I visited the national vocational training authority last week. Its colleges train robot setters for foundries and vehicle plants, and bench-top arms no longer prepare anyone for that work. It wants a complete fenced pallet-handling cell with a full-size six-axis robot. One conveyor brings pallets in. The robot sets each pallet on a block for visual inspection, then puts it on a second conveyor that takes it out.

The tender is a framework for 200 cells a year, with a ceiling of 90,000 euro a cell, controls included.

- **Robot:** 205 kg at the tool flange, gripper included, and 2.80 m reach to the wrist centre. The colleges own tools for an ISO 9409-1-160 flange with M12 screws.
- **Pallets:** 280 x 220 mm and 95 mm high, up to 25 kg loaded. People load and unload them standing, 700 to 850 mm above the floor.
- **Inspection block:** 1,000 x 1,500 mm, with its top at 1,000 mm, to match the teaching material.
- **Pace:** one pallet every 20 s, not counting inspection, set down within 3 mm.
- **Room:** 11.5 x 7.6 m of hall floor with all doors shut. Some halls have suspended floors, so the whole cell may weigh 2.5 t at most.
- **Supply:** 400 V three-phase, 3.5 kW, and air at 6 bar. A pallet must not drop when either fails.
- **Safety:** ISO 10218-2. The fence is at least 2 m high, nobody can reach the moving robot, and anyone shut in can get out. Trainees outside must see the pallets all the way through.
- **Upkeep:** indoor, dusty halls. College workshops do the repairs, so bearings and seals must be trade sizes.

Processes and suppliers are ours to choose.

# The design

**A long arm on a short floor**

The floor comes first. With the arm stretched and a gripper on it, the fingertips reach 2.80 + 0.20 + 0.48 = 3.48 m from axis 1. A fence outside that circle would be 7.0 m across, and with 0.9 m of cabinets beside it the cell would pass the 7.6 m limit. So I fence 5.9 x 5.5 m and let the controller keep the arm off the fence. That puts a safety duty on software, which must be proven on site. I therefore order the controller with safety-rated space limits, which cost more than programmed ones.

The pallets enter and leave on opposite sides, and the block stands in front. Axis 1 then swings 106° from pick to block, 117° to the drop and 223° back. At 100°/s that is 4.5 s of the 20 s. Each conveyor has 3.55 m of track. Laid straight, the two would make the cell 11.5 m long before their end units. A quarter bend of 500 mm radius outside the fence brings it to 10.3 m.

**Holding 205 kg at 2.80 m**

I set the shoulder 320 mm ahead of axis 1 and 780 mm up, with a lower arm of 1,280 mm. The wrist centre lies 1,182.5 mm ahead of the elbow and 200 mm above it. Stretched, that gives 320 + 1,280 + 1,199 = 2,799 mm.

The payload alone loads axis 2 with 205 x 9.81 x 2.68 = 5.4 kN m. With the arm's own weight I estimate 13.8 kN m. A 30 N m servo motor through a 250:1 reducer gives 30 x 250 x 0.85 = 6.4 kN m, so the axis needs help. A counterweight 0.7 m behind the shoulder would have to weigh 1.1 t to supply the missing 7.4 kN m, which the suspended floors rule out. A second motor and reducer would give only 12.8 kN m in all, and draw current all day from a 3.5 kW supply.

I choose a spring balancer. Its rod pulls on a pin 220 mm from axis 2. At 85° it pulls 49 kN on a lever of 215 mm, which is 10.5 kN m. The drive is then loaded most at about 30°, at an estimated 90% of its rating. Four nested springs, 528 mm long as fitted, are squeezed by 234 mm and become solid at 240 mm, so 54 mm remain. I use thick bar, up to 30 mm, so that the springs should need no peening. A fatigue calculation has yet to show that, as they work at up to 655 MPa.

Axis 3 has the same motor and a 220:1 reducer limited to 4.9 kN m. I estimate that it holds 4.7, so little is left. Axis 1 has the same motor again, which means one spare for three axes.

The links are ductile iron, sand cast. At 200 a year a pattern pays, where welded boxes would need fixtures and stress relief for every link. Aluminium would be lighter, but it has under half the stiffness and costs more, and the price ceiling decides. The castings need draft, 3 mm of stock on machined faces and openings for their cores. Cored to a 13 mm wall, the lower arm's shaft weighs about 90 kg; solid, it would weigh nearly 400.

**Gears and cables in the wrist**

Axes 1, 2, 3 and 6 have bought cycloidal reducers with their own main bearings. Axis 4 must leave its middle free for cables. A hollow reducer would do that at a high price, so I use two spur stages beside a hollow forearm, 83:1. Axis 5 has three stages in one cheek of the wrist fork, 157:1. A 17 N m motor gives axis 4 17 x 83 x 0.94 = 1,330 N m, and I limit axis 5 to the same. The payload at the flange needs 205 x 9.81 x 0.2 = 402 N m. The rest is for tools whose weight lies further out.

These gears are hobbed and carburised 16MnCr5. I leave their flanks unground to save cost, and hob them with 0.15 mm of play to take up the distortion of hardening. Each intermediate shaft runs in two eccentric sleeves that close the play on its output side to 0.04 mm at the tightest spot; play at the motor's pinion counts little after the reduction. I expect up to 3.5 minutes of arc of lost motion at axis 4 and 5 at axis 5. At fingertips 676 mm from the wrist centre that is 0.7 and 1.0 mm.

The cables rise through a 68 mm tube in axis 1 and through the forearm. They twist 170° on 0.57 m and 300° on 0.93 m, or 298 and 323°/m. The hoses are rated at 334, so the clamps must stay where I put them. With axis 3 folded right back, the thick loop behind the elbow bends too tightly; this cell's work never goes there, but a trainee jogging the arm can. Before release the loop must be rerouted or axis 3's range cut; the model has neither yet. Pins 60 mm thick with polyurethane dampers stop axes 1 to 3 just past their ranges.

**Taking a pallet and keeping it**

A bought parallel actuator moves two cast aluminium fingers. Their pads meet the pallet's long sides after 17 of 25 mm. I count on 1.8 kN a jaw. At a friction of 0.25 that holds 2 x 1.8 x 0.25 = 0.9 kN, against 245 N of pallet. A closing spring and a holding valve keep the grip without air, and spring-applied brakes hold all six axes without power.

**Fence, tunnels and conveyors**

The fence is welded from sawn steel tube: 50 mm square posts, and frames of 30 x 20 x 1.5 mm. Aluminium profile would need no welding or paint, but it costs more per metre, and here every bay is known. Crush sleeves let the thin tubes take M8 screws.

Open frames would keep nobody out, so each carries a pane of 3 mm clear PET, bonded on with an elastic adhesive. Polycarbonate would be tougher, but the tunnels are of PET too, 4 mm thick, so one material serves both. On the panels it lies outside, where a push presses it onto the steel. The door's hinges and handle are in the way there, so its pane lies inside; at only 0.1 MPa its 0.13 m² of bond holds 13 kN if evenly loaded. A push near an edge peels it instead, which the knock test has to cover. The door opens 176°, until its handle meets the next pane. Thrown open, it strikes that pane near the middle, so the panes' knock test must include this. Open, it could be lifted off its hinges, so a steel keeper on the post hooks over the upper one. Conveyors and tunnel floors need a large window to come in, and a skirt bonded on afterwards closes it round the beam.

Pallets pass through tunnels of clear PET, so trainees see them. At the pick and drop points, the outer mouth is about 1 m from the gripper, further than an arm reaches. But it is some 340 mm wide and would be 318 mm high, so someone could lean in. Each outer mouth therefore has a clear apron, bolted to the tunnel's roof, down to 120 mm above the chain, which lets a 95 mm pallet through but no head. Beside the chain the gap is 142 mm high, but only 84 mm wide up to the guide rail. Does the buyer load pallets higher than their rim? The gate has a magnetic lock, with an emergency stop and an escape button inside.

Each conveyor beam is one aluminium extrusion, bent soft and then aged, so the chain crosses no joint in the bend. The block and cabinets are laser-cut sheet steel.

**Building and mending it**

The base is anchored first, then come gearbox 1, the frame, gearbox 2 and the lower arm. The balancer, closed in a press, is next. Four jack screws in its end plate push the piston out until the rod's pin goes in, and the same holes serve to take it off again. The upper arm and the wrist are built on the bench and hoisted on. Gripper, harness, covers and oil follow, then block, fence, conveyors and cabinets, and calibration last.

**Against the brief**

- **205 kg:** not shown yet. With the load's centre at the flange, axis 3 is at 96% of its rating, but on an estimate. The arm's weight has to be worked out piece by piece, and if it comes out higher, axis 3 needs a stronger reducer. At full stretch, a centre 0.1 m further out uses up the rest. A load diagram and the reducers' tilting moments are still to be confirmed.
- **2.80 m:** met. The drop point uses nearly all of it: with the pallet lifted 60 mm, 5 mm of stretch is left, so that conveyor must be set carefully.
- **Flange:** met, ISO 9409-1-160 with M12.
- **Pallet of 25 kg:** met by calculation at rest with full air, 3.7 times over. In motion, 0.9 kN holds 25 kg up to 36 m/s², weight included; what an emergency stop asks has to be worked out. That it stays held when air or power fails is to be tested.
- **Loading height:** met, 746 mm.
- **Block:** met. Unribbed, its 3 mm top would give several millimetres under a pallet, more than the 3 mm for setting down. So five ribs of 60 x 5 mm are welded under it, 250 mm apart. A rib gives 245 x 994³ / (48 x 210,000 x 90,000) = 0.27 mm, and the sheet between two gives 245 x 250³ / (48 x 210,000 x 495) = 0.77 mm, so 1.0 mm in all. That is enough for looking but not for measuring.
- **20 s and 3 mm:** to be tested. Lost motion in the wrist can take 1.2 mm, as its two parts lie square to each other, and the block's top gives 1.0 mm.
- **Floor:** met, 10.3 x 6.9 m.
- **2.5 t:** to be confirmed by weighing. I budget 2.13 t, of which the fence's panes take 179 kg, and the heavy castings and springs may add 0.2 t. The electrics in the cabinets come on top, with 0.17 t left for them.
- **Supply:** the gripper is chosen for 6 bar; 400 V and 3.5 kW are to be tested. The drives and safety circuits inside the cabinets are still to be designed.
- **Fence height:** met, 2.2 m.
- **Nobody can reach the robot:** not proven yet. Panes close the frames and the door, but not the 150 mm below them. At the pick and drop points the fingertips come down to 805 mm, about 700 mm from that gap and so within an arm's reach. The panels there must be closed down to the floor, which isn't in the model yet. From a tunnel's outer mouth to the pick point it is 1,210 mm; less 230 mm for gripper and hoses, 980 mm remain, and an arm put in up to the shoulder reaches 850 mm. The check against leaning in, a knock test of the panes and the proof of the controller's limits are still to come, so ISO 10218-2 is not met yet.
- **Getting out:** provided for by the escape button; to be tested with the lock.
- **Visible pallets:** met. The tunnels, their aprons and the fence's panes are clear.
- **Dust:** to be tested. Shaft seals, a door seal and filter grilles are there for it.
- **Trade-size bearings and seals:** met in the forearm, the balancer and the wrist; missed inside the reducers, which are exchanged whole. Can the buyer accept that? The wrist's 100 x 130 seals have the usual width of 12 mm. A shoulder would leave room for only 7, so their seats are bored through, and the seals end 2 mm short of the tilt housing.
- **90,000 euro:** not costed. Iron castings, unground flanks, one large motor for three axes and the welded fence serve it.

**Open points**

Besides the other tests and calculations, the weighing and the costing named above, two things are still to be done:

- Release waits for the closing of the gap under the panels, the change to the elbow's loop or range, the proof of the controller's limits, the check against leaning in and the knock test of the panes.
- The drives and safety circuits in the cabinets have to be worked out within 0.17 t and 3.5 kW. The model that follows doesn't have them.

design.py (build123d, millimetres) builds the pieces and their assembly, and ends with product, the parts list, where each made piece names the folder of its shop programs. Part 1 of 6:

FILE: design.py
"""Fenced handling cell with a six-axis robot (205 kg, 2.80 m), two pallet conveyors, a station block and two cabinets."""
import math
from bisect import bisect
from collections import defaultdict
from functools import cache
from itertools import accumulate
from typing import NamedTuple

from build123d import *


PITCH = {3: 0.5, 4: 0.7, 5: 0.8, 6: 1, 8: 1.25, 10: 1.5, 12: 1.75, 16: 2, 20: 2.5, 24: 3, 30: 2}
CLEARANCE = {3: 3.4, 4: 4.5, 5: 5.5, 6: 6.6, 8: 9, 10: 11, 12: 13.5, 16: 17.5, 20: 22, 24: 30}
COUNTERBORE = {3: 8, 4: 8, 5: 10, 6: 11, 8: 15, 10: 18, 12: 20, 16: 26, 20: 33, 24: 50}
CAP_HEAD = {3: (5.5, 2.5), 4: (7, 3), 5: (8.5, 4), 6: (10, 5), 8: (13, 6), 10: (16, 8), 12: (18, 10), 16: (24, 14), 20: (30, 17)}  # ISO 4762: head, key; class 12.9 on the robot
DRAFT = 1.5
STOCK = 3  # machining allowance on castings
CORE_PRINT = 25
FIT, WIDE_FIT = 0.02, 0.08  # off the radius of a pilot, and of one over 100 across
PILOT_PLAY = 0.04  # on the radius of a bought reducer's seat
TIGHT = 0.015  # off the radius of a bearing's seat
LEAD_IN = 0.8
CUTTER_R = 11  # inside corners of milled pockets
WAYS = {"+x": ((0, 1, 0), (1, 0, 0)), "-x": ((0, 1, 0), (-1, 0, 0)), "+y": ((1, 0, 0), (0, 1, 0)),
        "-y": ((1, 0, 0), (0, -1, 0)), "+z": ((1, 0, 0), (0, 0, 1)), "-z": ((1, 0, 0), (0, 0, -1))}


def facing(way, x=0, y=0, z=0):
    """The plane through a point that looks that way."""
    return Plane((x, y, z), *WAYS[way])


def flipped(plane):
    return Plane(plane.origin, plane.x_dir, -plane.z_dir)


def shifted(plane, x=0, y=0, z=0):
    return Plane(plane.location * Pos(x, y, z))


def polar(r, angle, about=(0, 0)):
    return about[0] + r * math.cos(math.radians(angle)), about[1] + r * math.sin(math.radians(angle))


def circle_of(r, count, start=0):
    return [polar(r, start + 360 * k / count) for k in range(count)]


def grid(xs, ys):
    return [(x, y) for x in xs for y in ys]


def inset(circles, by):
    return [(x, y, r - by) for x, y, r in circles]


class Holes(NamedTuple):
    """Like holes that go down from a face."""
    face: Plane
    spots: list
    d: float
    depth: float
    kind: str = "drill"  # drill, flat, ream or tap
    fine: float = 0

    @property
    def pitch(self):
        return self.fine or PITCH[self.d]

    def at(self, plane):
        return self._replace(face=Plane(plane.location * self.face.location))

    def places(self):
        return [self.face.location * Pos(*spot) for spot in self.spots]


class Bolts(NamedTuple):
    """Like screws whose heads bear on a face: they clamp grip, and lie sunk under the surface."""
    face: Plane
    spots: list
    size: int
    length: int
    grip: float
    sunk: float = 0

    def at(self, plane):
        return self._replace(face=Plane(plane.location * self.face.location))

    def places(self):
        return [self.face.location * Pos(*spot) for spot in self.spots]

    def through(self):
        seats = [Holes(self.face.offset(self.sunk), self.spots, COUNTERBORE[self.size], self.sunk, "flat")] if self.sunk else []
        return seats + [Holes(self.face, self.spots, CLEARANCE[self.size], self.grip + 1)]

    def tapped(self, further=0):
        return [Holes(self.face.offset(-self.grip), self.spots, self.size, self.length - self.grip + 2 * PITCH[self.size] + further, "tap")]


class Seat(NamedTuple):
    """A milled face or bore: a radius, or a width and a length, cleared from its floor up by height."""
    floor: Plane
    size: float | tuple
    height: float
    mouth: float = 0  # a bore that fits has its lead-in so far above the floor


class Reducer(NamedTuple):
    """Cycloidal reducer: z = 0 is the face that the case stands on, and the carrier looks up."""
    flange_r: float
    body_r: float
    carrier_r: float
    bore_r: float
    pilot: float
    flange: float
    top: float
    face: float
    case_bolts: Bolts
    carrier_bolts: Bolts
    ratio: float
    pin: tuple  # the diamond pin that clocks the link on the carrier


class Motor(NamedTuple):
    """Servo motor: z = 0 is the flange, the shaft points down and the sockets to +x."""
    square: float
    corner_r: float
    flange: float
    length: float
    box: float
    pilot_r: float
    bolts: Bolts
    shaft_r: float
    shoulder: float
    shaft: float
    sockets: tuple  # mouth x, half their distance, z, radius


class Gear(NamedTuple):
    module: float
    teeth: int
    shift: float
    z0: float
    z1: float
    backlash: float = 0.075  # this gear's share of its mesh's play, as hobbed

    @property
    def tip(self):
        return self.module * (self.teeth / 2 + 1 + self.shift)


class Clamp(NamedTuple):
    """A hose clamp on a stud: its foot, the height of the hose above it, its turn about the stud, and the depth of its thread."""
    foot: Plane
    bore: float
    stand: float
    turn: float = 0
    depth: float = 18
    inside: bool = False  # it stands on a cored wall, which is tapped from the far side

    def holes(self):
        if self.inside:
            return [Holes(flipped(self.foot.offset(-self.depth)), [(0, 0)], 8, self.depth + 2, "tap")]
        return [Holes(self.foot.offset(12), [(0, 0)], 18, 12, "flat"), Holes(self.foot, [(0, 0)], 8, self.depth, "tap")]


def centres(a, b):
    return a.module * (a.teeth + b.teeth) / 2


def level(z):
    return Plane.XY.offset(z)


# ---- Axes. Base and frame have their origin on the floor under axis 1, the other links on their own axis.
SHOULDER_X, SHOULDER_Z = 320, 780
LOWER_ARM = 1280
ELBOW_RISE = 200
FOREARM = 1182.5
WRIST = 200
ELBOW_POSE = -3
RANGES = {1: (-170, 170), 2: (-65, 85), 3: (-180 - ELBOW_POSE, 70 - ELBOW_POSE), 4: (-300, 300), 5: (-130, 130), 6: (-360, 360)}
SPEEDS = {1: 100, 2: 90, 3: 90, 4: 170, 5: 120, 6: 190}
PAYLOAD = 205

# ---- Reducers, motors and bearings
FRAME_BOLT_ANGLES = (-64, -55, -46, -37, -28, 53, 62, 166, 194)
GEARBOX_1 = Reducer(285, 248, 224, 69, 70, 45, 62, 70, Bolts(level(45), circle_of(268, 24, 7.5), 12, 70, 45),
                    Bolts(level(95), [polar(204, a) for a in FRAME_BOLT_ANGLES + (-75, -90, -105, -120, -142, 125, 140)], 16, 50, 25, 90), 45, polar(204, 20))
GEARBOX_2 = Reducer(197.5, 172, 150, 26, 45, 45, 95, 105, Bolts(level(45), circle_of(185, 20, 9), 12, 70, 45),
                    Bolts(level(131), circle_of(115, 12, 15), 16, 50, 26, 8), 250, polar(115, 0))
GEARBOX_3 = Reducer(162.5, 138, 120, 26, 40, 45, 78, 86, Bolts(level(45), circle_of(150.5, 16, 11.25), 12, 70, 45),
                    Bolts(level(112), circle_of(88, 9, 90), 16, 50, 26, 8), 220, polar(88, 110))
GEARBOX_6 = Reducer(87, 68, 56, 13, 12, 25, 50, 58, Bolts(level(25), circle_of(78, 12, 15), 8, 70, 53),
                    Bolts(level(70), circle_of(42, 15, 90)[1:], 8, 25, 12, 10), 105, polar(42, 90))
CARRIER_PILOT = 5
LARGE = Motor(180, 116, 20, 270, 55, 57, Bolts(level(20), circle_of(100, 4, 45), 10, 35, 20), 14, 30, 79, (92, 24, 297, 12))
MEDIUM = Motor(130, 84, 14, 170, 38, 55, Bolts(level(14), circle_of(72.5, 4, 45), 8, 25, 14), 7, 4, 0, (-26, 16, 223, 9))
SMALL = Motor(100, 65.5, 10, 140, 22, 40, Bolts(level(10), circle_of(57.5, 4, 45), 8, 20, 10), 7, 8, 30, (52, 6, 80, 5.5))
MOTOR_PILOT = 3
BEARINGS = {"32928": (140, 190, 32), "32924": (120, 165, 29), "32005": (25, 47, 15), "71920": (100, 140, 20), "22208": (40, 80, 23)}
# Flange sealant closes the flat joints of the oil rooms and the motors' flanges
SEALS = {"front": (160, 190, 15), "rear": (100, 125, 12), "tube": (80, 95, 8), "wrist": (100, 130, 12), "small ear": (50, 72, 8), "large ear": (50, 80, 8)}
O_RING, O_RING_GROOVE, O_RING_AT = 3, (2.4, 4), -6  # cord; depth and width of the groove on a reducer's pilot
SHIM, SHIMS = 0.5, {"Shaft shim": (37, 47), "Wrist shim": (100, 120)}  # DIN 988, chosen to set the bearings' preload
KEYS = {"large": (32, 18, 80), "small": (8, 7, 18)}  # DIN 6885 A: width, height, length
DOWEL, PIN_OVERSIZE, PIN_PLAY = (8, 20), 0.03, 0.06  # a diamond pin's shank is ground to s6, and its head floats 0.15 each way
PIN_SLOT = (10, DOWEL[0])
PIN_ZONE = 0.05  # true position of the pin holes, which are reamed in one set-up with the bores that they locate
WASHER, WIDE_WASHER = (4.2, 8, 0, 1.6), (4.2, 12, 0, 2)  # ISO 7089 and ISO 7093
JOURNAL, WHEEL_BORE, WHEEL_5B_SEAT, WHEEL_5B_BORE = 12.51, 12.485, 15.03, 15  # the wheels are shrunk on: 25 n6 in S6, 30 u6 in H6
PLUG = (12, 1.5, 12)  # DIN 908: thread, pitch, length
# The wrist's meshes are hobbed with 0.15 of play, which takes up the quench's growth and runout. Each lay shaft runs in two eccentric sleeves
# that are offset the same way and turned together: a hole further changes the play by 0.03, and it is set to 0.04 at the wheel's tightest spot.
# The flanks are not ground, so axis 4 has up to 3.5 minutes of arc of lost motion and axis 5 up to 5
SLEEVE_R, SLEEVE_TIGHT, ECCENTRIC = 31, 0.012, 0.15  # 62 m6 in H7
INDEX_PIN, INDEX_R, INDEX_ANGLES, JACK_ANGLES = (3, 8), 27.25, range(15, 166, 15), (-5, 185)  # two M4 screws jack a sleeve off its floor
CAGE_RELIEF = (20.5, 3)  # under the cone of a 32005: radius, depth
GAUGE = 8  # a gauge pin passes two such holes when its axis stands at zero; at axes 4 and 5 they stand side by side as marks

# ---- Stops of axes 1 to 3, which meet 1 to 10 degrees past the ranges; a drive's peak torque bends a pin with 270 MPa at most
STOP_R, STOP_DEPTH, STOP_BOSS_R = 30, 80, 48
STOP_PIN = [(0, -STOP_DEPTH), (STOP_R - 0.1, -STOP_DEPTH, -2), (STOP_R - 0.1, 48, -1), (22, 48), (22, 92, -1.5), (0, 92)]
DAMPER = (43, 70, 42)  # bore, outside, length; it is stretched 1 mm onto its pin
STOP_DAMPER = [(DAMPER[0] / 2, 48), (DAMPER[1] / 2, 48, 2), (DAMPER[1] / 2, 48 + DAMPER[2], 2), (DAMPER[0] / 2, 48 + DAMPER[2])]
STOP_SCREW = (10, 16)  # a set screw holds each pin
STOP_SCREW_AT = facing("+x", STOP_PIN[1][0] + STOP_SCREW[1], 0, -STOP_DEPTH / 2)
STOP_SOCKET = [Holes(level(2), [(0, 0)], 2 * STOP_R, STOP_DEPTH + 2, "flat"), Holes(STOP_SCREW_AT.offset(5), [(0, 0)], STOP_SCREW[0], STOP_SCREW[1] + 9, "tap")]

# ---- Base
BASE_TOP, BASE_REAR, BOX_TOP, FOOT_TOP, BASE_FLOOR, BASE_SOLE = 165, -614, 185, 48, 16, 5
GEARBOX_1_AT = level(BASE_TOP)
BASE_DRUM = [(0, BASE_SOLE), (300, BASE_SOLE), (295, BASE_TOP + STOCK), (0, BASE_TOP + STOCK)]
BASE_DRUM_ROOM = [(0, BASE_FLOOR), (284, BASE_FLOOR, 12), (282, 112, 10), (244, 126), (244, 175), (240, 215), (0, 215)]
BASE_FOOT = [(322, 240, 42), (240, 318, 42), (120, 215, 50), (215, 120, 50)]
BASE_SILL = [(-260, 240), (260, 240), (260, 325), (-260, 325)]
SILL_TOP = 34
BASE_BOX = [(BASE_REAR, -280, 30), (-410, -280, 40), (-410, -165, 20), (-200, -165), (-200, 165), (-410, 165, 20), (-410, 280, 40), (BASE_REAR, 280, 30)]
BOX_NECK = [(-412, 200), (-412, 180), (-380, 140, 20), (-190, 140), (-190, 200)]
BOX_ROOM = [(BASE_REAR + 16, -264, 20), (-426, -264, 25), (-426, 264, 25), (BASE_REAR + 16, 264, 20)]
NECK_HALF = 150
NECK_ROOM = [(-450, -194), (-406, -NECK_HALF), (-200, -NECK_HALF), (-200, NECK_HALF), (-406, NECK_HALF), (-450, 194)]
BOX_ROOM_TOP, NECK_ROOM_TOP = 168, 112
NECK_VAULT = [(-440, 100), (-240, 100), (-240, 124), (-388, 124, 20), (-423, BOX_ROOM_TOP, 10), (-440, BOX_ROOM_TOP)]
BASE_COVER_AT, BASE_COVER, BOX_HATCH = facing("+z", -512, 0, BOX_TOP), (160, 400, 3), (116, 350)
BASE_COVER_BOLTS = Bolts(level(3), grid((-69, 69), (-186, 0, 186)), 6, 16, 3)
RATING_PLATE = (80, 150, 2)
PLATE_AT = Plane(Pos(BASE_REAR, 0, BASE_SOLE) * Rot(0, DRAFT, 0) * facing("-x", z=85).location)
CONNECTOR_PLATE, PLATE_HATCH = (380, 140, 3), (330, 96)
PLATE_BOLTS = Bolts(level(3), grid((-178, 178), (-58, 58)), 6, 16, 3)
POWER_SOCKET, POWER_CUTOUT = (113, 43, 28), (86, 35)  # heavy-duty size 16 B
POWER_BOLTS = Bolts(level(7), grid((-51.5, 51.5), (-16, 16)), 4, 14, 7)
# Each protective conductor has its own terminal on a bar that is screwed to the base: the socket's leading contact, the plate's stud and the six motors
EARTH_BAR, EARTH_FOOT, EARTH_WAYS, EARTH_PITCH = (80, 12, 10), 6, 8, 6.5
EARTH_AT, EARTH_BOLT = facing("+z", BASE_COVER_AT.origin.X, 150, BASE_FLOOR - 1), Bolts(level(EARTH_FOOT + EARTH_BAR[2]), grid((-32, 32), (0,)), 6, 25, EARTH_FOOT + EARTH_BAR[2])
EARTH_TERMINALS = Holes(facing("-y", 0, -EARTH_BAR[1] / 2, EARTH_FOOT + EARTH_BAR[2] / 2), [((k - (EARTH_WAYS - 1) / 2) * EARTH_PITCH, 0) for k in range(EARTH_WAYS)], 4.5, EARTH_BAR[1])
PLATE_STUD_AT = flipped(shifted(PLATE_AT, 72, -30))
ROUND_SOCKETS = {"bus": (-100, 20), "sensor": (-140, 20), "air 1": (100, 14), "air 2": (135, 14)}  # place along the plate, hole
ANCHORS = Bolts(level(FOOT_TOP - 3), circle_of(400, 4, 37.5) + circle_of(400, 4, 52.5), 24, 100, FOOT_TOP - 3, 5)
STOP_1_AT = facing("+z", 352, 0, 184)
STOP_1_WEB, STOP_1_ROOM = [(STOP_1_AT.origin.X, 0, 30), (296, 0, 30)], [(STOP_1_AT.origin.X, 0, 28), (265, 0, 15)]
DRAIN_AT, DRAIN_HOLE = facing("+y", 0, GEARBOX_1.body_r, 149), 18  # a pipe leads gearbox 1's oil out through the base
DRAIN_PIPE = [(3.5, -PLUG[2]), (6, -PLUG[2], -0.8), (6, 0), (8.5, 0), (8.5, 60), (6, 60), (6, 44), (3.5, 44)]
CABLE_TUBE, TUBE_FLANGE_R = [(34, 89, -1.5), (40, 89, -1), (40, 346, -2), (34, 346, -1.5)], 86
TUBE_FLANGE_AT, TUBE_BOLTS = facing("-z", 0, 0, BASE_TOP - GEARBOX_1.pilot), Bolts(level(6), circle_of(76, 4, 45), 6, 16, 6)

# ---- Frame
FRAME_FOOT, DECK_TOP, CHEEK_Y, RECESS_Y, RECESS_FLOOR = BASE_TOP + GEARBOX_1.face, 342, -6, 128, 18
SHOULDER = (SHOULDER_X, SHOULDER_Z)
GEARBOX_2_AT = facing("-y", SHOULDER_X, CHEEK_Y, SHOULDER_Z)
CENTRE_GEAR, PINION_1 = Gear(2, 112, 0, 98, 118, 0.12), Gear(2, 26, 0, -80, -58, 0.12)
PINION_1_BLANK = [(14, -80), (PINION_1.tip, -80), (PINION_1.tip, -58), (22, -58), (22, -30, -1), (14, -30, -LEAD_IN)]
PINION_1_BOLT = Bolts(facing("-z", 0, 0, -83), [(0, 0)], 8, 20, 4)  # with thread lock
END_WASHER = [(4.5, 0), (19, 0), (19, 3), (4.5, 3)]
MOTOR_1_ANGLE = 97
MOTOR_1_AT = Plane((*polar(centres(CENTRE_GEAR, PINION_1), MOTOR_1_ANGLE), DECK_TOP), (-1, 0, 0), (0, 0, 1))
MOTOR_2_AT = Plane((SHOULDER_X, 110, SHOULDER_Z), (-1, 0, 0), (0, 1, 0))
TURNTABLE = [(0, 228.5), (240, 228.5), (240, 259, 5), (186, 270, 8), (186, 305, 12), (0, 338)]
TURNTABLE_ROOM = [(0, 190), (171, 190), (171, 292, 6), (44, 312), (44, 385), (0, 385)]
DECK = [(-178, 296, 10), (104, 296, 10), (104, 349, 10), (-178, 349, 10)]
DECK_PLAN = [(-150, -300, 40), (10, -300, 40), (110, -110), (110, 236), (-125, 236, 40), (-190, 110), (-190, -250)]
STOP_1_LUG, STOP_1_LUG_PLAN = [(-366, 236, 6), (-180, 234), (-180, 274), (-366, 272, 6)], [(-370, -12.5), (-225, -53), (-170, -53), (-170, 53), (-225, 53), (-370, 12.5)]
GAUGE_1_X, GAUGE_2, GAUGE_3 = -330, polar(210, 12), polar(180, 270)
CHEEK_RING = [(0, STOCK), (219, STOCK), (219, -6), (217, -66, 14), (128, -92), (126, -119), (0, -119)]
CHEEK_RING_ROOM = [(0, 45), (166, 45), (169, 4), (169, -50, 4), (110, -70), (100, -88, 8), (40, -88), (40, -120), (38, -160), (0, -160)]
CHEEK_WEB = [(*SHOULDER, 210), (125, 600, 28), (125, 330, 28), (215, 310, 40)]
CHEEK_WEB_Y = 34
PEDESTAL = [(95, 250), (232, 250, 20), (470, 600, 25), (95, 600, 20)]
PEDESTAL_ROOM = [(114, 281, 8), (230, 281, 8), (286, 366, 6), (114, 366, 8)]
RECESS = [(120, 384, 12), (291, 384, 12), (408, 556, 14), (120, 556, 12)]
RECESS_COVER = [(100, 364, 10), (303, 364, 10), (447, 576, 14), (100, 576, 10)]
GASKET, GASKET_SQUEEZED = 2, 1.6
RECESS_COVER_AT = facing("-y", 0, RECESS_Y + 3, 0)
RECESS_BOLTS = Bolts(facing("-z"), [(109, -374), (295, -374), (362, -470), (420, -566), (265, -566), (109, -566), (109, -470)], 6, 16, 3)
STOPS_2_AT = [Plane(GEARBOX_2_AT.location * Pos(*polar(250, angle), 51) * Rot(0, 0, screw)) for angle, screw in ((270, 270), (240, 180))]
STOP_2_BACK = 42
BOARD_STAND, BOARD_THICKNESS = 10, 1.6
MEASURING_BOARD, BRAKE_BOARD = (124, 84), (124, 56)
MEASURING_BOARD_AT = facing("+y", 192, RECESS_FLOOR - 1 + BOARD_STAND, 440)
# The brake release board hangs on its seven buttons, which stand in the recess cover inside guard collars
RECESS_COVER_SHUT = RECESS_COVER_AT.offset(-GASKET_SQUEEZED)
BUTTON = [(0, -14), (7, -14), (7, 0), (5, 0), (5, 9), (4, 9), (4, 13, 1), (0, 13)]
BUTTON_GUARD = [(5, 0), (12, 0), (12, 12, -1), (10, 12), (10, 4), (5, 4)]
BUTTONS = [*((x, y) for y in (15, -15) for x in (15, -15, -45)), (45, 0)]  # axes 1 to 6, and the enabling button
BRAKE_PANEL = (270, 505)
BUTTON_HOLES = Holes(facing("+z", *BRAKE_PANEL, RECESS_BOLTS.grip), BUTTONS, 10.3, RECESS_BOLTS.grip + 1)
BRAKE_BOARD_AT = BUTTON_HOLES.at(RECESS_COVER_SHUT).face.offset(-BUTTON[0][1])
BOARD_HOLE, BOARD_MARGIN, BOARD_CORNER = 3.2, 5, 3
BATTERY, BATTERY_HEIGHT, BATTERY_AT = (34, 36, 56), 54, facing("+y", 320, STOP_2_BACK, 522)
BATTERY_BOLTS = Bolts(level(3), grid((0,), (-23, 23)), 4, 12, 3)

# ---- Balancer: its own z runs from the pivots toward axis 2
BALANCER_Y, BALANCER_SLOPE, BALANCER_BASE, CRANK = -215, 16, 730, 220
PIVOT_X, PIVOT_Z = polar(BALANCER_BASE, 180 + BALANCER_SLOPE, SHOULDER)
PIN_X, PIN_Z = polar(CRANK, 180 + BALANCER_SLOPE)
BALANCER_REAR, BALANCER_NOSE, SPRING_SEAT, TRUNNION, CRADLE_SIDE = -144, 432, 400, 195, 230
PISTON_AT, PISTON_RIM, SPRING_STEP = -140, 12, 3  # steps in piston and housing keep the springs apart
SPRING_LENGTH = SPRING_SEAT - PISTON_AT - PISTON_RIM  # as fitted
# The springs pull with 19 kN when the arm stands upright and 49 kN at 85 degrees; the balancer is closed in a press. With Wahl's factor they
# work at 525 MPa over the cell's farthest point and 655 MPa at 85 degrees, where each is 54 mm short of solid; 32 mm are left when the stop's
# damper is squeezed flat. They are all of one hand and count on no peening
SPRINGS = {"outer": (30, 330, 6, 685), "middle": (24, 260, 8, 695), "inner": (20, 202, 10, 655), "core": (16, 152, 13, 620)}  # wire, outside, coils, free length
SPRINGS_AT = {name: PISTON_AT + PISTON_RIM + k * SPRING_STEP for k, name in enumerate(SPRINGS)}
BALANCER_SKIN = [(0, -146), (198, -146), (198, -106, 6), (187, -100, 4), (187, -74, 4), (180, -68, 4), (180, 350, 4), (185, 356, 4), (185, 416, 32), (80, 426, 6), (74, 435), (0, 435)]
BALANCER_RIB = [(178, -26), (187, -22, 4), (187, 22, 4), (178, 26)]
SEAT_STEPS = [(outside / 2 + 2, SPRING_SEAT + (k + j) * SPRING_STEP) for k, (_, outside, *_) in enumerate(list(SPRINGS.values())[1:]) for j in (0, 1)]
BALANCER_ROOM = [(0, -190), (170, -190), (170, 354), (175, 362), (175, 384), (169, SPRING_SEAT, 4), *SEAT_STEPS, (39, SEAT_STEPS[-1][1]), (39, 478), (0, 478)]
BALANCER_BEAD = [(168, -22), (177, -13), (177, 13), (168, 22)]  # the rib is hollow, but for a pad behind each trunnion
TRUNNION_R, LIFTING_BOSS_R, LIFTING_EYE = 42, 18, Holes(facing("-x", -194, 0, 165), [(0, 0)], 12, 15, "tap")
END_PLATE_R, END_PLATE, END_PLATE_HOLE = 205, 10, 60
END_PLATE_BOLTS = Bolts(level(END_PLATE), circle_of(184, 12), 12, 30, END_PLATE)
JACKS = Holes(level(END_PLATE), circle_of(143, 4), PLUG[0], END_PLATE + 3, "tap", PLUG[1])  # four screws here push the piston out until the ear pin goes in
END_CAP = [(66, 0), (92, 0), (92, 6, -1), (72, 6), (66, 26, 4), (0, 26), (0, 20), (60, 20)]
END_CAP_BOLTS = Bolts(level(6), circle_of(82, 4, 45), 6, 16, 6)
PISTON_STEPS = [(outside / 2 - wire - 1, PISTON_RIM + (k + j) * SPRING_STEP) for k, (wire, outside, *_) in enumerate(SPRINGS.values()) for j in (0, 1)]
PISTON = [(8.75, 0), (163, 0, -2), (163, PISTON_RIM, -1), *PISTON_STEPS[:-1], (PISTON_STEPS[-1][0], 36, -2), (20, 36, -LEAD_IN), (20, 20), (8.75, 20)]
PISTON_BOLT = Bolts(facing("-z", 0, 0, PISTON_AT), [(0, 0)], 16, 50, 20)
ROD_SHOULDER, ROD_END = 410, 447
ROD_THREAD = (30, 2, ROD_SHOULDER + 5, ROD_END)
ROD = [(0, PISTON_AT + 20), (20 - FIT, PISTON_AT + 20, -1), (20 - FIT, PISTON_AT + 37), (24.97, PISTON_AT + 37, -1.5), (24.97, ROD_SHOULDER, -1.5),
       (ROD_THREAD[0] / 2, ROD_SHOULDER), (ROD_THREAD[0] / 2, ROD_END, -1.5), (0, ROD_END)]
GUIDE_REAR, GUIDE_MOUTH, GUIDE_FLANGE = 206, ROD_SHOULDER - 6, 12  # the ear's shank dips into the guide's mouth
GUIDE = [(27.5, GUIDE_REAR, -LEAD_IN), (38, GUIDE_REAR, -3), (38, 392), (42 - FIT, 396), (42 - FIT, BALANCER_NOSE), (70, BALANCER_NOSE), (70, BALANCER_NOSE + GUIDE_FLANGE, -2),
         (35, BALANCER_NOSE + GUIDE_FLANGE, -LEAD_IN), (35, GUIDE_MOUTH), (27.5, GUIDE_MOUTH, -LEAD_IN)]
GUIDE_BOLTS = Bolts(level(BALANCER_NOSE + GUIDE_FLANGE), circle_of(58, 6), 8, 25, GUIDE_FLANGE)
GUIDE_BUSH, GUIDE_BUSHES_AT = [(25, 0), (27.5, 0, -0.5), (27.5, 40, -0.5), (25, 40)], (GUIDE_REAR, GUIDE_MOUTH - 40)
EAR_R, EAR_WIDTH, EAR_SHANK = 52, 44, 50
EAR_LENGTH = BALANCER_BASE - CRANK - ROD_SHOULDER
EAR_SEATS = [Seat(level(-11.5), BEARINGS["22208"][1] / 2 - TIGHT, 35, 33.5), Seat(level(-23), 36, 12)]
EAR_HOLES = [Holes(facing("-x", -EAR_LENGTH), [(0, 0)], 31, 6, "flat"), Holes(facing("-x", 6 - EAR_LENGTH), [(0, 0)], ROD_THREAD[0], 35, "tap", ROD_THREAD[1])]
LUG_GAP, LUG_OUT, LUG_R = 27, 56, 46
EAR_PIN = [(8.75, -36), (19.99, -36, -1), (19.99, 11.5), (24.95, 11.5, -1), (24.95, LUG_OUT), (44, LUG_OUT), (44, 64, -1), (13, 64), (13, 30), (8.75, 30)]
EAR_SLEEVE = [(0, -60), (24.95, -60, -1), (24.95, -11.5, -1), (20.02, -11.5, -0.5), (20.02, -38), (0, -38)]
EAR_BOLT = Bolts(level(30), [(0, 0)], 16, 90, 68)
EAR_PIN_BOLTS = Bolts(level(64), [polar(35, BALANCER_SLOPE + a) for a in (-60, 60)], 8, 20, 8)
SPANNER_HOLES = Holes(facing("-z", 0, 0, EAR_SLEEVE[0][1]), circle_of(17.5, 2), 6, 8)
PIVOT_DEPTH = 22
PIVOT_R, PIVOT_BUSH = 30, [(25, TRUNNION - PIVOT_DEPTH), (27.5, TRUNNION - PIVOT_DEPTH, -0.5), (27.5, TRUNNION), (35, TRUNNION), (35, TRUNNION + 2.5), (25, TRUNNION + 2.5)]
PIVOT = [(0, TRUNNION - PIVOT_DEPTH), (25 - FIT, TRUNNION - PIVOT_DEPTH, -1), (25 - FIT, TRUNNION + 3), (PIVOT_R - FIT, TRUNNION + 3, -1), (PIVOT_R - FIT, CRADLE_SIDE), (49, CRADLE_SIDE), (49, 242, -2), (0, 242)]
PIVOT_BOLTS = Bolts(level(242), circle_of(40, 6), 8, 25, 12)
CRADLE_FRONT, CRADLE_REAR = -36, -450
CRADLE_SECTION = [(-84, 318), (84, 318), (240, 470, 120), (240, 670), (195, 670), (195, 380, 190), (-195, 380, 190), (-195, 670), (-240, 670), (-240, 470, 120)]
CRADLE_PROFILE = [(-20, DECK_TOP - 6), (-176, DECK_TOP - 2), (-240, 470, 90), (-446, 535, 50), (-446, 636, 50), (-20, 648)]
CRADLE_BOLTS = Bolts(facing("+z", 0, BALANCER_Y, DECK_TOP + 22), grid((-148, -72), (-52, -12, 50)), 20, 50, 22, 38)
CRADLE_DOWELS = [(-110, -280), (-112, -142)]
CRADLE_POCKET, CRADLE_POCKET_AT = (230, 70), (185, 220)  # in each cheek: length and height; from the pivot to its middle, and to its floor

# ---- Lower arm
ARM_AXES = Plane((0, 0, 0), (0, 0, 1), (-1, 0, 0))
ARM_WALL = 13
ARM_ROWS = [(20, -290, -142, -146, 146, 5, 0), (120, -300, -152, -147, 147, 5, 0), (260, -366, -182, -146, 146, 5, 0), (400, -388, -198, -141, 141, 5, 0), (700, -386, -200, -134, 134, 5, 0),
            (980, -378, -204, -128, 128, 5, 0), (1130, -346, -222, -124, 124, 5, 0), (1262, -318, -226, -121, 121, 5, 0)]
LOWER_HUB = [(0, 98), (194, 98), (194, 128, 8), (162, 176, 30), (160, 303, 14), (0, 312)]  # above the face of gearbox 2
LOWER_HUB_ROOM = [(0, 134), (141, 134, 5), (141, 350), (0, 350)]
UPPER_HUB = [(0, 78), (142, 78), (142, 188, 30), (132, 213), (0, 213)]  # above the face of gearbox 3
UPPER_HUB_ROOM = [(0, 115), (115, 115, 5), (115, 258), (0, 258)]
HUB_COVER_AT, HUB_COVER_R = 210, 131
HUB_COVER_BOLTS = Bolts(level(3), circle_of(123.5, 4, 45), 6, 16, 3)
STOP_2_LUGS = {angle: [(150, -root), (272, -17, 8), (272, 17, 8), (150, 50)] for angle, root in ((12, 50), (158, 72))}
STOP_2_PLAN = [(-285, -114), (0, -108), (285, -114), (285, -146), (0, -152), (-285, -146)]
STOP_3_PADS = [(k * 130, 1130) for k in (-1, 1)]  # the wall is thicker where the pin of axis 3 strikes
ARM_WINDOW = (490, 220, 70)  # height, length, width
CHANNEL_Z, CHANNEL_LENGTH, CHANNEL_Y = 640, 620, -392
CHANNEL = [(-86, 0), (-58, 0), (-58, 56), (58, 56), (58, 0), (86, 0)]
CHANNEL_AT = facing("-y", 0, CHANNEL_Y, CHANNEL_Z)
CHANNEL_BOLTS = Bolts(level(2), grid((-76, 76), (-290, 0, 290)), 6, 16, 2)
CHANNEL_SLOT, PAD_R = (7, 14, 3.5), 15
HOSE_PAD, HOSE_PAD_AT = (30, 110, 140), (-363, 1025)
HOSE_PAD_ROOM = (114, 58, 10, (0, 1038))  # the pad is cored out above its clamps

# ---- Arm housing and axis 4: its own z runs forward along the forearm
GEARBOX_3_AT = facing("-y", 0, -130, 0)
MOTOR_3_AT = facing("+y", 0, 80, 0)
AXIS_4 = facing("+x", 0, 0, ELBOW_RISE)
HOUSING_REAR, HOUSING_FRONT, CASE_WALL, CASE_RIM, COVER_BOSS = -205, 270, -227, -300, -346
FRONT_BEARING, REAR_BEARING = 220, -195
BARREL = [(0, -208), (116, -208), (116, -160, 8), (104, -140, 10), (104, 185, 10), (120, 205, 8), (120, 273), (0, 273)]
BARREL_ROOM = [(0, -250), (76, -250), (76, -150), (88, -130, 10), (88, 315), (0, 315)]
ELBOW_DRUM = [(0, STOCK), (176, STOCK), (180, -130), (179, -150, 24), (124, -186, 10), (120, -213), (0, -213)]
ELBOW_DRUM_ROOM = [(0, 45), (132, 45), (135, 4), (135, -42), (163, -54, 6), (164, -140, 14), (92, -180, 10), (40, -180), (40, -214), (38, -255), (0, -255)]
STOP_3_ANGLE, STOP_3_OUT, STOP_3_ROOM = 35, 220, [(0, 0, 24), (-84, 0, 12)]
STOP_3_AT = Plane(GEARBOX_3_AT.location * Rot(0, 0, STOP_3_ANGLE) * Pos(STOP_3_OUT, 0, 55))
BARREL_RIB = [(-165, ELBOW_RISE + 96), (205, ELBOW_RISE + 96), (205, ELBOW_RISE + 114), (-165, ELBOW_RISE + 114)]
GEAR_4, PINION_4, WHEEL_4 = Gear(3, 104, -0.4, -293, -253), Gear(3, 12, 0.4, -295, -251), Gear(1.5, 125, -0.35, -249, -231)
MOTOR_PINION = Gear(1.5, 13, 0.35, -46, -22)
MOTOR_PINION_BLANK = [(0, -46), (MOTOR_PINION.tip, -46), (MOTOR_PINION.tip, -22), (8.25, -22), (8.25, -4), (7.015, -4), (7.015, 24, -1), (0, 24)]  # pressed in against the rotor's far end
SHAFT_4_ANGLE, MOTOR_4_ANGLE = 19, -56
SHAFT_4 = polar(centres(GEAR_4, PINION_4), SHAFT_4_ANGLE)
MOTOR_4 = polar(centres(WHEEL_4, MOTOR_PINION), MOTOR_4_ANGLE, SHAFT_4)
MOTOR_4_AT = facing("+z", *MOTOR_4, HOUSING_REAR)
SEALING_CAP = (37, 5)  # closes the bore through which an anvil backs the lay shaft while its rear cone is pressed on
GEAR_CASE = [(0, 0, 181), (*MOTOR_4, 95), (*SHAFT_4, 117)]
CASE_RIM_WIDTH, COVER_DEPTH, COVER_WALL, SHAFT_BOSS = 17, 28, 9, (40, 5)
CASE_BOLTS = Bolts(facing("-z", 0, 0, CASE_WALL + 11), circle_of(100, 8, 22.5), 10, 30, 11, 14)
CASE_DOWELS = [polar(100, 90), polar(100, 225)]
GEAR_COVER_SPOTS = [polar(171, a) for a in (100, 145, 190, 235, 280)] + [polar(85, -80, MOTOR_4), polar(85, 5, MOTOR_4), polar(107, 72, SHAFT_4)]
GEAR_COVER_BOLTS = Bolts(facing("-z", 0, 0, CASE_RIM - 22), [(x, -y) for x, y in GEAR_COVER_SPOTS], 6, 35, 22, 7)
GEAR_COVER_DOWELS = [polar(171, 212), polar(107, 38, SHAFT_4)]
FOREARM_FLANGE, NUT_THREAD = 640, (110, 2, -315, -289)
GEAR_4_BORE, GEAR_4_SEAT = 57.5, 57.535  # the gear is shrunk on: 115 r6 in H6
GEAR_4_WINDOWS = Holes(facing("-z", 0, 0, GEAR_4.z0), circle_of(112, 8, 22.5), 50, GEAR_4.z1 - GEAR_4.z0 + 1, "flat")
WRIST_PILOT_R = 72
FOREARM_TURNED = [(37, -342), (50, -342, -2), (50, -315), (55, -315, -1.5), (55, -285), (GEAR_4_SEAT, -285, -1), (GEAR_4_SEAT, -193), (60.01, -193, -1), (60.01, -160),
                  (66, -160), (66, 212), (70.01, 216), (70.01, 252), (80, 252, -2), (80, 276), (85, 281), (85, 612, 3), (115, 612, -2), (115, FOREARM_FLANGE, -1),
                  (WRIST_PILOT_R - WIDE_FIT, FOREARM_FLANGE), (WRIST_PILOT_R - WIDE_FIT, 646, -1), (37, 646)]
FOREARM_ROOM = [(0, -390), (38, -390), (38, -150), (53, -120), (53, 260), (71, 300), (71, 590), (58, 615), (58, 695), (0, 695)]
FOREARM_GROUND = (50, GEAR_4_SEAT, 60.01, 70.01, 80)  # seats of the gear and the bearings, and tracks of the seals
FOREARM_KEY = -240
PRELOAD_RING = [(60.1, -166), (65, -166), (65, -160), (60.1, -160)]  # ground to the width that preloads the bearings when the nut is drawn home
HOSE_ANGLE = 70
FOREARM_SEATS = [Seat(facing("+x", 46.5, 0, FOREARM_KEY), KEYS["large"][::2], 14),
                 Seat(Plane(Rot(0, 0, HOSE_ANGLE) * facing("+x", 60, 0, 410).location), (56, 190), 27)]
GEAR_4_BLANK = [(GEAR_4_BORE, -293), (GEAR_4.tip, -293), (GEAR_4.tip, -253), (77, -253), (77, -201, -1), (68, -201), (68, REAR_BEARING, -1), (GEAR_4_BORE, REAR_BEARING, -LEAD_IN)]
RING_NUT = [(55, -312), (72.5, -312, -3), (72.5, -293), (55, -293)]  # KM 22, set with thread lock
SHAFT_4_BLANK = [(0, -315), (JOURNAL, -315, -1), (JOURNAL, CASE_RIM), (15, CASE_RIM), (15, -295), (PINION_4.tip, -295), (PINION_4.tip, -251), (15, -251), (15, -249),
                 (JOURNAL, -249), (JOURNAL, -213, -1), (0, -213)]
WHEEL_4_BLANK = [(WHEEL_BORE, -249, -LEAD_IN), (WHEEL_4.tip, -249), (WHEEL_4.tip, -231), (18, -231), (18, CASE_WALL), (WHEEL_BORE, CASE_WALL)]
WRIST_BOLTS, WRIST_PIN = Bolts(facing("-z", 0, 0, 612), circle_of(100, 12, 15), 12, 50, 28), polar(100, 90)

# ---- Wrist: the gears' z runs to the right from the wrist centre
WRIST_REAR = FOREARM_FLANGE - FOREARM
GEAR_SIDE, CABLE_SIDE, AXIS_6 = facing("-y"), facing("+y"), facing("+x")
FORK_GAP, FORK_BEARING, FORK_WALL, GEAR_RIM, CABLE_RIM, TILT_SIDE, TILT_FRONT = 91, 96, 116, 184, 150, 82, 84
SEAL_BOSS_R, SEAL_BOSS = 75, 85  # each seal of axis 5 lies in a boss on its cheek, which is bored through
GEAR_5, PINION_5B = Gear(3, 70, -0.3, 119, 157), Gear(3, 15, 0.3, 118, 158)
WHEEL_5B, PINION_5A, WHEEL_5A = Gear(2, 83, -0.3, 160, 180), Gear(2, 15, 0.3, 159, 181), Gear(1.5, 79, -0.35, 120, 138)
SHAFT_5B = -centres(GEAR_5, PINION_5B)
SHAFT_5A = SHAFT_5B - centres(WHEEL_5B, PINION_5A)
MOTOR_5 = SHAFT_5A - centres(WHEEL_5A, MOTOR_PINION)
MOTOR_5_AT = Plane((MOTOR_5, -92, 0), (-1, 0, 0), (0, 1, 0))
WRIST_ROWS = [(WRIST_REAR - STOCK, -117, 117, -116, 116, 2, 0), (-505, -122, 119, -117, 117, 2.1, 0), (-440, -166, 136, -120, 118, 3, 0),
              (-360, -176, 141, -114, 112, 3.8, 0), (-270, -176, 141, -104, 104, 4, 0), (-200, -176, 141, -104, 104, 4, 0)]
FORK_THROAT = [(-204.5, -130), (-201.5, 0), (-204.5, 130), (-190, 130), (-190, -130)]
WRIST_ROOM = [(0, -590), (69, -590), (69, -505), (92, -480, 10), (92, -385, 20), (76, -360), (0, -360)]
WRIST_BELLY, WRIST_WALL = [(-484, -170), (-344, -170), (-344, -90), (-218, -90, 12), (-218, 96, 12), (-356, 96), (-356, 140), (-484, 140)], 14
GEAR_CHEEK, GEAR_CHEEK_RIM = [(0, 0, 127), (MOTOR_5, 0, 89)], 16
CABLE_CHEEK = [(0, 0, 86), (MOTOR_5 - 53, 53, 41), (MOTOR_5 - 55.5, 0, 41), (MOTOR_5 - 53, -53, 41)]
CHEEK_RIM, MOTOR_5_POCKET, WRIST_COVER, CABLE_COVER, CABLE_COVER_WALL = 13, 158, 23, 40, 5
WRIST_COVER_BOLTS = Bolts(level(GEAR_RIM + 17), [polar(117.5, a) for a in (-90, -30, 30, 90)] + [polar(79.5, a, (MOTOR_5, 0)) for a in (105, 180, 255)] + grid((-160,), (-97.5, 97.5)), 6, 30, 17, 7)
WRIST_COVER_DOWELS = [polar(117.5, 60), polar(79.5, 218, (MOTOR_5, 0))]
CABLE_COVER_BOLTS = Bolts(level(CABLE_RIM + 8), [polar(79.5, a) for a in (-55, 55)] + grid((-170,), (-83.5, 83.5)) + grid((MOTOR_5 - 77.5,), (-77.5, 77.5)), 6, 20, 8, 2)
GEAR_5_BLANK = [(15, TILT_SIDE - 5), (50.005, TILT_SIDE - 5, -1), (50.005, FORK_WALL), (56, FORK_WALL), (56, 119), (GEAR_5.tip, 119), (GEAR_5.tip, 157), (86, 157), (86, 137, 4), (48, 137), (48, 129), (15, 129)]
GEAR_5_BOLTS = Bolts(level(GEAR_5_BLANK[-1][1]), circle_of(35, 8, 22.5), 12, 70, 52)  # with sealing thread lock
# The screws' friction carries 2900 N m. Four coiled pins (42 kN each in shear) back them up, and give by the 0.08 that the quench moves the gear's holes
SPRING_PIN, GEAR_5_PINS = (10, 30), circle_of(41, 4, 45)
WRIST_HUB = [(22, TILT_SIDE - 5, -1), (50.005, TILT_SIDE - 5, -1), (50.005, FORK_WALL + SHIM), (56, FORK_WALL + SHIM), (56, 124, -1), (22, 124, -5)]
WRIST_HUB_BOLTS = Bolts(level(115), circle_of(38, 6, 30), 8, 50, 38, 9)
SHAFT_5B_BLANK = [(0, 102), (JOURNAL, 102, -1), (JOURNAL, FORK_WALL), (16, FORK_WALL), (16, 118), (PINION_5B.tip, 118), (PINION_5B.tip, 158), (18, 158), (18, 160),
                  (WHEEL_5B_SEAT, 160), (WHEEL_5B_SEAT, GEAR_RIM, -0.5), (JOURNAL, GEAR_RIM), (JOURNAL, 198, -1), (0, 198)]
SHAFT_5A_BLANK = [(0, 102), (JOURNAL, 102, -1), (JOURNAL, 159), (PINION_5A.tip, 159), (PINION_5A.tip, GEAR_RIM), (JOURNAL, GEAR_RIM), (JOURNAL, 198, -1), (0, 198)]
WHEEL_5B_BLANK = [(WHEEL_5B_BORE, 160, -LEAD_IN), (WHEEL_5B.tip, 160), (WHEEL_5B.tip, 180), (28, 180), (28, 182.5), (WHEEL_5B_BORE, 182.5)]
WHEEL_5A_BLANK = [(WHEEL_BORE, FORK_WALL), (18, FORK_WALL), (18, 120), (WHEEL_5A.tip, 120), (WHEEL_5A.tip, 138), (19, 138), (19, 159), (WHEEL_BORE, 159, -LEAD_IN)]
SHAFT_KEYS = {"4": (8.5, -238), "5a": (8.5, 130), "5b": (11, 171.5)}
TILT_BODY = [(0, -105), (79, -97, 18), (80, 40, 10), (88, 52, 5), (88, TILT_FRONT + STOCK), (0, TILT_FRONT + STOCK)]
TILT_ROOM = [(0, -93), (67.5, -86, 6), (67.5, 125), (0, 125)]
TILT_BOSS_R, TILT_BOSS, TILT_ROOM_WIDTH = 62, 89, 110  # as cast, the bosses stand proud of the rim
LEAD_GROOVE = 24  # motor 6's leads slide along it to the side hole, with 15 mm over their glands
MOTOR_6_Z, TILT_PILOT_R = 76, 70
MOTOR_6_AT, GEARBOX_6_AT = level(MOTOR_6_Z), level(112)
MOTOR_FLANGE = [(40, MOTOR_6_Z, -0.5), (TILT_PILOT_R - WIDE_FIT, MOTOR_6_Z, -LEAD_IN), (TILT_PILOT_R - WIDE_FIT, TILT_FRONT), (88, TILT_FRONT), (88, 112, -1), (68, 112, -LEAD_IN), (68, 99), (40, 99)]
MOTOR_FLANGE_PLUGS = [facing(way, 0, 0, 95).offset(85) for way in ("+y", "-y")]
# Tool flange: ISO 9409-1-160-11-M12
TOOL_DISC = [(56, 165, -LEAD_IN), (66, 165, -1), (66, 182, 2), (100, 182, -1), (100, WRIST, -1), (50, WRIST, -LEAD_IN), (50, 192), (0, 192), (0, 170), (56, 170)]
TOOL_CIRCLE, TOOL_DOWEL, GAUGE_6_Z = 80, (12, 24), -9

# ---- Gripper: z runs out from the tool flange
NECK = [(30, -6), (50 - FIT, -6, -1), (50 - FIT, 0), (100, 0), (100, 16, -1), (66, 16, 3), (66, 70, -1), (60 - WIDE_FIT, 70), (60 - WIDE_FIT, 176, -1), (30, 176)]
NECK_BOLTS = Bolts(level(16), circle_of(TOOL_CIRCLE, 6), 12, 30, 16)
SWIVEL_ROTOR = [(60, 70), (76, 70), (76, 76), (70, 76), (70, 124), (78, 124), (78, 154), (100, 154, -2), (100, 170), (60, 170)]
SWIVEL_PIN = (-88, 0)  # the rotor's drive pin
SWIVEL_STATOR = [(70.05, 76.05), (86, 76.05, -2), (86, 123.95, -2), (70.05, 123.95)]
SWIVEL_LUG, SWIVEL_PORT, PORT_ANGLE = (106, 100), (118, 100), -27  # how far out, how far along
STAY = [(62, -63), (114, -63), (114, 114)]
STAY_PLAN = [(62, -32), (82, -32), (89, -21), (115, -21), (115, 21), (89, 21), (82, 32), (62, 32)]
STAY_BOLTS, STAY_SCREW_LENGTH = Bolts(facing("+x", STAY[1][0], 0, SWIVEL_LUG[1]), [(0, 0)], 6, 20, 8), 80
HOSE_BRACKET, HOSE_BRACKET_WALL, TOOL_CLAMP = [(210, 70), (STAY[1][0], 70), (STAY[1][0], 0)], 8, polar(205, PORT_ANGLE)  # holds the tool's conduit in line with the swivel's ports
HOSE_BRACKET_PLAN = [(110, -21), (140, -21, 6), (168, -112, 12), (206, -112, 12), (160, 21, 20), (110, 21)]
HOSE_BRACKET_BOLTS = Bolts(facing("+x", STAY[1][0] + HOSE_BRACKET_WALL), grid((-11, 11), (16,)), 6, 16, HOSE_BRACKET_WALL)
GRIPPER_BACK, GRIPPER_FLOOR, GRIPPER_RIM, GRIPPER_WALL = 170, 208, 318, 6
GRIPPER_BOSS_R, GRIPPER_HALF, GRIPPER_CORNER, GRIPPER_TAPER = 128, 174, 92, 9
GRIPPER_BOLTS = Bolts(level(196), circle_of(45, 6), 10, 40, 20, 16)
MODULE, JAW, JAW_AT, JAW_STROKE = (115, 270, 100), (60, 80, 18), 86, 25
JAW_PINION_R, RACK = 14, (10, 130, 46, 31)  # width, length, from, to below the face
JAW_GUIDE = [(60, 30, 14), (40, 14, 0)]  # T-slot: width, from, to below the face
MODULE_BOLTS = Bolts(facing("-z", 0, 0, 188), grid((-40, 40), (-104, 104)), 10, 35, 20, 20)
FINGER_FOOT = GRIPPER_FLOOR + MODULE[2] + JAW[2]
FINGER_PLAN = [(-166, 28), (166, 28), (166, 78, 12), (78, 166, 12), (-78, 166, 12), (-166, 78, 12)]
FINGER_ROOM = [(-152, 10), (152, 10), (152, 72, 10), (72, 152, 10), (-72, 152, 10), (-152, 72, 10)]
FINGER_SOLE, FINGER_LENGTH = 16, 150
FINGER_BOLTS = Bolts(facing("+z", 0, JAW_AT, 14), grid((0,), (-22, 22)), 12, 30, 14, 4)
CENTRING_SLEEVE = (6.5, 7.99, -4, 4)
# The fingers take a pallet by its long sides: their pads meet it after 17 of the jaws' 25 mm, and its corners pass the recess in their tips
FINGER_RIBS, FINGER_RIB, FINGER_RECESS = (-55, 55), 34, (304, 270, 42)
PAD = [(0, -10), (4, -10, -0.6), (4, 0), (15, 0), (15, 8, 1.5), (0, 8)]

PADS_AT = [facing("-y", x, FINGER_RECESS[1] / 2, FINGER_LENGTH - 18) for x in FINGER_RIBS]
HOLDING_VALVE, VALVE_AT = (90, 26, 20), facing("+x", MODULE[0] / 2, 0, GRIPPER_FLOOR + 85)
VALVE_BOLTS = Bolts(level(HOLDING_VALVE[2]), grid((-12, 12), (0,)), 6, 30, HOLDING_VALVE[2])

# ---- Clamps of the harness
WRIST_PLUGS = {"motor": ("M17 6", -46), "resolver": ("M12 8", 46)}  # the inline pairs of axis 6 lie beside the plugs of motor 5, under the cable cover
CLAMPS = {
    "base": Clamp(facing("+z", -385, 0, BASE_FLOOR + 0.5), 35, 40, 0, 12, True),
    "frame": Clamp(facing("-x", 106, 15, 700), 35, 106, 90),
    "cradle left": Clamp(facing("+z", -330, BALANCER_Y + 217, 637), 31, 130, 60),
    "cradle right": Clamp(facing("+z", -330, BALANCER_Y - 217, 637), 31, 130, -60),
    "arm low": Clamp(facing("-y", 0, -362, 260), 31, 42, 90),
    **{f"arm high {axis}": Clamp(facing("-y", x, -375, 990), 27, 42, 90) for axis, x in ((3, 22), (4, -22))},
    "elbow 3": Clamp(facing("+z", 238, 0, ELBOW_RISE + 118), 27, 30, 90, 12.5),
    "elbow 4": Clamp(facing("+z", 130, 0, ELBOW_RISE + 112), 27, 30, 90, 12.5),
    "neck": Clamp(Plane(Rot(0, 0, HOSE_ANGLE) * facing("+x", -70, 0, 580).location), 18, 70, 90, 15, True),
    "forearm": Clamp(Plane(Rot(0, 0, HOSE_ANGLE) * facing("+x", 83, 0, 570).location), 27, 80, 90),
    "tool": Clamp(facing("+z", *TOOL_CLAMP, HOSE_BRACKET[0][1]), 27, 30, PORT_ANGLE),
    **{f"{use} lead": Clamp(facing("+y", -150, FORK_WALL - 1, z), 5, 30) for use, (_, z) in WRIST_PLUGS.items()}}
ARM_CLAMPS = ("arm low", "arm high 3", "arm high 4")
ARM_GLAND_AT, REAR_GLAND_AT = facing("-x", -134, -292, 1070), facing("-z", 0, 0, COVER_BOSS)
GLANDS = {"arm": (35, 42), "rear": (35, 82)}  # bore, radius of the flange
GLAND_FLANGE, GLAND_HEIGHT = 6, 24
GLAND_BOLTS = {name: Bolts(level(GLAND_FLANGE), circle_of(r - 8, 2, 90), 6, 16, GLAND_FLANGE) for name, (_, r) in GLANDS.items()}
RECESS_INLET = Holes(facing("+z", 149, 98, 602), [(0, 0)], 34, 52)
GROMMET, GROMMET_AT = [(11.5, 0, 2), (17.4, 0, -1), (17.4, 30, -1), (11.5, 30, 2)], RECESS_INLET.face.offset(-36)
OIL_PLUGS = {"frame": [facing("+z", 40, -110, DECK_TOP - 1), facing("+y", 0, 183, 284), *(Plane(GEARBOX_2_AT.location * facing("-z", *polar(152, a), -80).location) for a in (90, -35))],
             "housing": [Plane(GEARBOX_3_AT.location * facing("-z", *polar(142, a), -166).location) for a in (0, -90)],
             "gear cover": [facing("-z", 60, y, CASE_RIM - COVER_DEPTH + 1) for y in (-115, 125)],
             "wrist cover": [facing("+z", -40, y, GEAR_RIM + WRIST_COVER - 1) for y in (-70, 70)], "motor flange": MOTOR_FLANGE_PLUGS}

# ---- Fence: clear panes are bonded to its frames, outside on the panels and inside on the door, whose hinges and handle lie outside
FENCE_X, FENCE_Y = -3110, -2920
BAYS_ALONG, BAYS_DOOR_SIDE, BAYS_FAR_SIDE = (1550, 1250, 1550, 1550), (1550, 850, 1550, 1550), (1550, 1550, 1550, 850)
POST, POST_WALL, POST_TOP = 50, 2, 2200
POST_FOOT, POST_FOOT_HOLES = (62, 124, 8), grid((0,), (-45, 45))
TUBE, TUBE_DEPTH, TUBE_WALL = 30, 20, 1.5
PANEL_BOTTOM, PANEL_TOP, MID_RAIL, DOOR_RAIL, DOOR_TOP, DOOR_GAP = 150, 2196, 1195, 1148, 2156, 12
SLEEVE, SLEEVE_WALL, SLEEVE_HOLE = 12, 1.5, 13  # under screws tightened to 12 N m
PANEL_BOLTS_Z, CROSS_RISE = (400, 1930), 30
HATCH_WIDTH, HATCH_SILL, HATCH_HEAD = 350, 665, 1085
PANE, PANE_EDGE = 3, 5  # thickness, and how far a pane's edge lies inside its frame's
HATCH_WINDOW = (550, 1072)  # the tunnel's floors rise through it; then a skirt closes it round the conveyor
HATCH_SKIRT = [(-215, 530), (215, 530), (215, 680), (168, 680), (168, 715), (47, 715), (47, 645), (-47, 645), (-47, 715), (-168, 715), (-168, 680), (-215, 680)]
HINGE_R, HINGE_HALF, HINGES_Z, DOOR_SWING = 8, 50, (400, 1900), 176  # the door folds back until its handle meets the next pane
# A keeper on the post hooks over the upper hinge, 0.5 above it; its outline is drawn from its screw
DOOR_KEEPER, DOOR_KEEPER_WALL = [(17, -16), (17, 36), (-39, 36), (-39, 20.5), (-17, 20.5), (-17, -16)], 10
KEEPER_BOLT = Bolts(level(DOOR_KEEPER_WALL), [(0, 0)], 8, 70, POST + DOOR_KEEPER_WALL)
LOCK, LOCK_Z, LOCK_BOLTS_Z, LOCK_LEAD_Z, STRIKER_HEIGHT = (40, 30, 150), 1040, (980, 1100), 1190, 90
# Behind the lock, inside the cell, a box of its size has an emergency stop and an escape button, whose contact breaks the magnet's supply
GATE_BUTTONS = {"Stop button": -24, "Escape button": 24}
MUSHROOM = [(0, -14), (11, -14), (11, 0), (15, 0), (15, 4), (9, 4), (9, 14), (18, 14), (18, 26, 6), (0, 26)]
STRIKER = [(10, 15), (-10, 15), (-10, -30), (-66, -30), (-66, -38, 2), (10, -38, 2)]
HANDLE_BOW = [(-7, -36), (-7, -80, 10), (140, -80, 5), (140, -66, 5), (7, -66), (7, -36)]
HINGE_WEBS = ([(0, 0), (-5, 0), (-26, 22), (-26, 27), (-8, 27), (-3, 8)], [(0, 0), (5, 0), (26, 8), (26, 12), (8, 12), (3, 7)])
TUNNEL_LENGTH, TUNNEL_HEIGHT, TUNNEL_WALL, TUNNEL_BEND, TUNNEL_BOLTS_Z = 870, 385, 4, 10, (740, 1000)

# ---- Conveyors: each lies along its own +x from the end inside the fence, and bends to the right. Both drives pull: conveyor 2 brings, conveyor 1 takes away
CONVEYOR_X, CONVEYOR_ENDS = FENCE_X + BAYS_ALONG[0] + BAYS_ALONG[1] / 2, (-2356, 2074)
RUN_IN, BEND_R, RUN_OUT = 2290, 500, 470
BEAM, BEAM_WALL, BEAM_Z, BEAM_SHORT = 80, 4, 700, 60
CHAIN = 6
# The chain's plates ride on slide rails that are clipped to the lips of the beam's slots, and its tabs run under them
BEAM_QUARTER = [(40, 38.5), (17.5, 38.5), (17.5, 34.5), (36, 34.5), (36, 14)]
BEAM_FLANK = [(y, -z) for y, z in BEAM_QUARTER[::-1]] + BEAM_QUARTER
BEAM_OUTLINE = BEAM_FLANK + [(-y, z) for y, z in BEAM_FLANK[::-1]]
BEAM_VOID = [(k * (BEAM / 2 - BEAM_WALL), j * 11) for k, j in ((1, -1), (1, 1), (-1, 1), (-1, -1))]
SLIDE_RAIL = [(16, 33), (25, 33), (25, 34.5), BEAM_QUARTER[2], BEAM_QUARTER[1], (32, 38.5), (32, BEAM / 2), (16, BEAM / 2)]
SLIDE_RAILS = {f"{run} {side} slide rail": (k, j) for run, j in (("Upper", 1), ("Lower", -1)) for side, k in (("inner", -1), ("outer", 1))}
CHAIN_HALF = [(23, 28), (23, 32.5), (15.5, 32.5), (15.5, BEAM / 2), (35, BEAM / 2), (35, BEAM / 2 + CHAIN)]
RAIL_D, RAIL_OUT, RAIL_Z, RAIL_OVERHANG = 12, 125, 790, 72
RAIL_BRACKET, RAIL_BRACKET_WIDTH, RAIL_BRACKET_WALL = [(RAIL_OUT + RAIL_D / 2, 102), (RAIL_OUT + RAIL_D / 2, 30), (BEAM / 2, 30), (BEAM / 2, -18)], 30, 3
LEG, LEG_WALL, LEG_TOP, LEG_FOOT, LEG_FOOT_HOLES = 60, 3, 640, (210, 210, 10), circle_of(80, 4)
GUSSET, GUSSET_WALL = [(0, 0), (90, 0), (90, 10), (10, 90), (0, 90)], 6
SADDLE_WIDTH, WIDE_SADDLE, SADDLE_WALL = 120, 250, 4
SADDLE = [(BEAM / 2, 75), (BEAM / 2, SADDLE_WALL), (-BEAM / 2, SADDLE_WALL), (-BEAM / 2, 75)]
BEND_END = RUN_IN + BEND_R * math.pi / 2
TRACK = BEND_END + RUN_OUT
LEGS_AT, BRACKETS_AT = (405, 1770, BEND_END + 250), (200, 1300, 2150, BEND_END + 120)
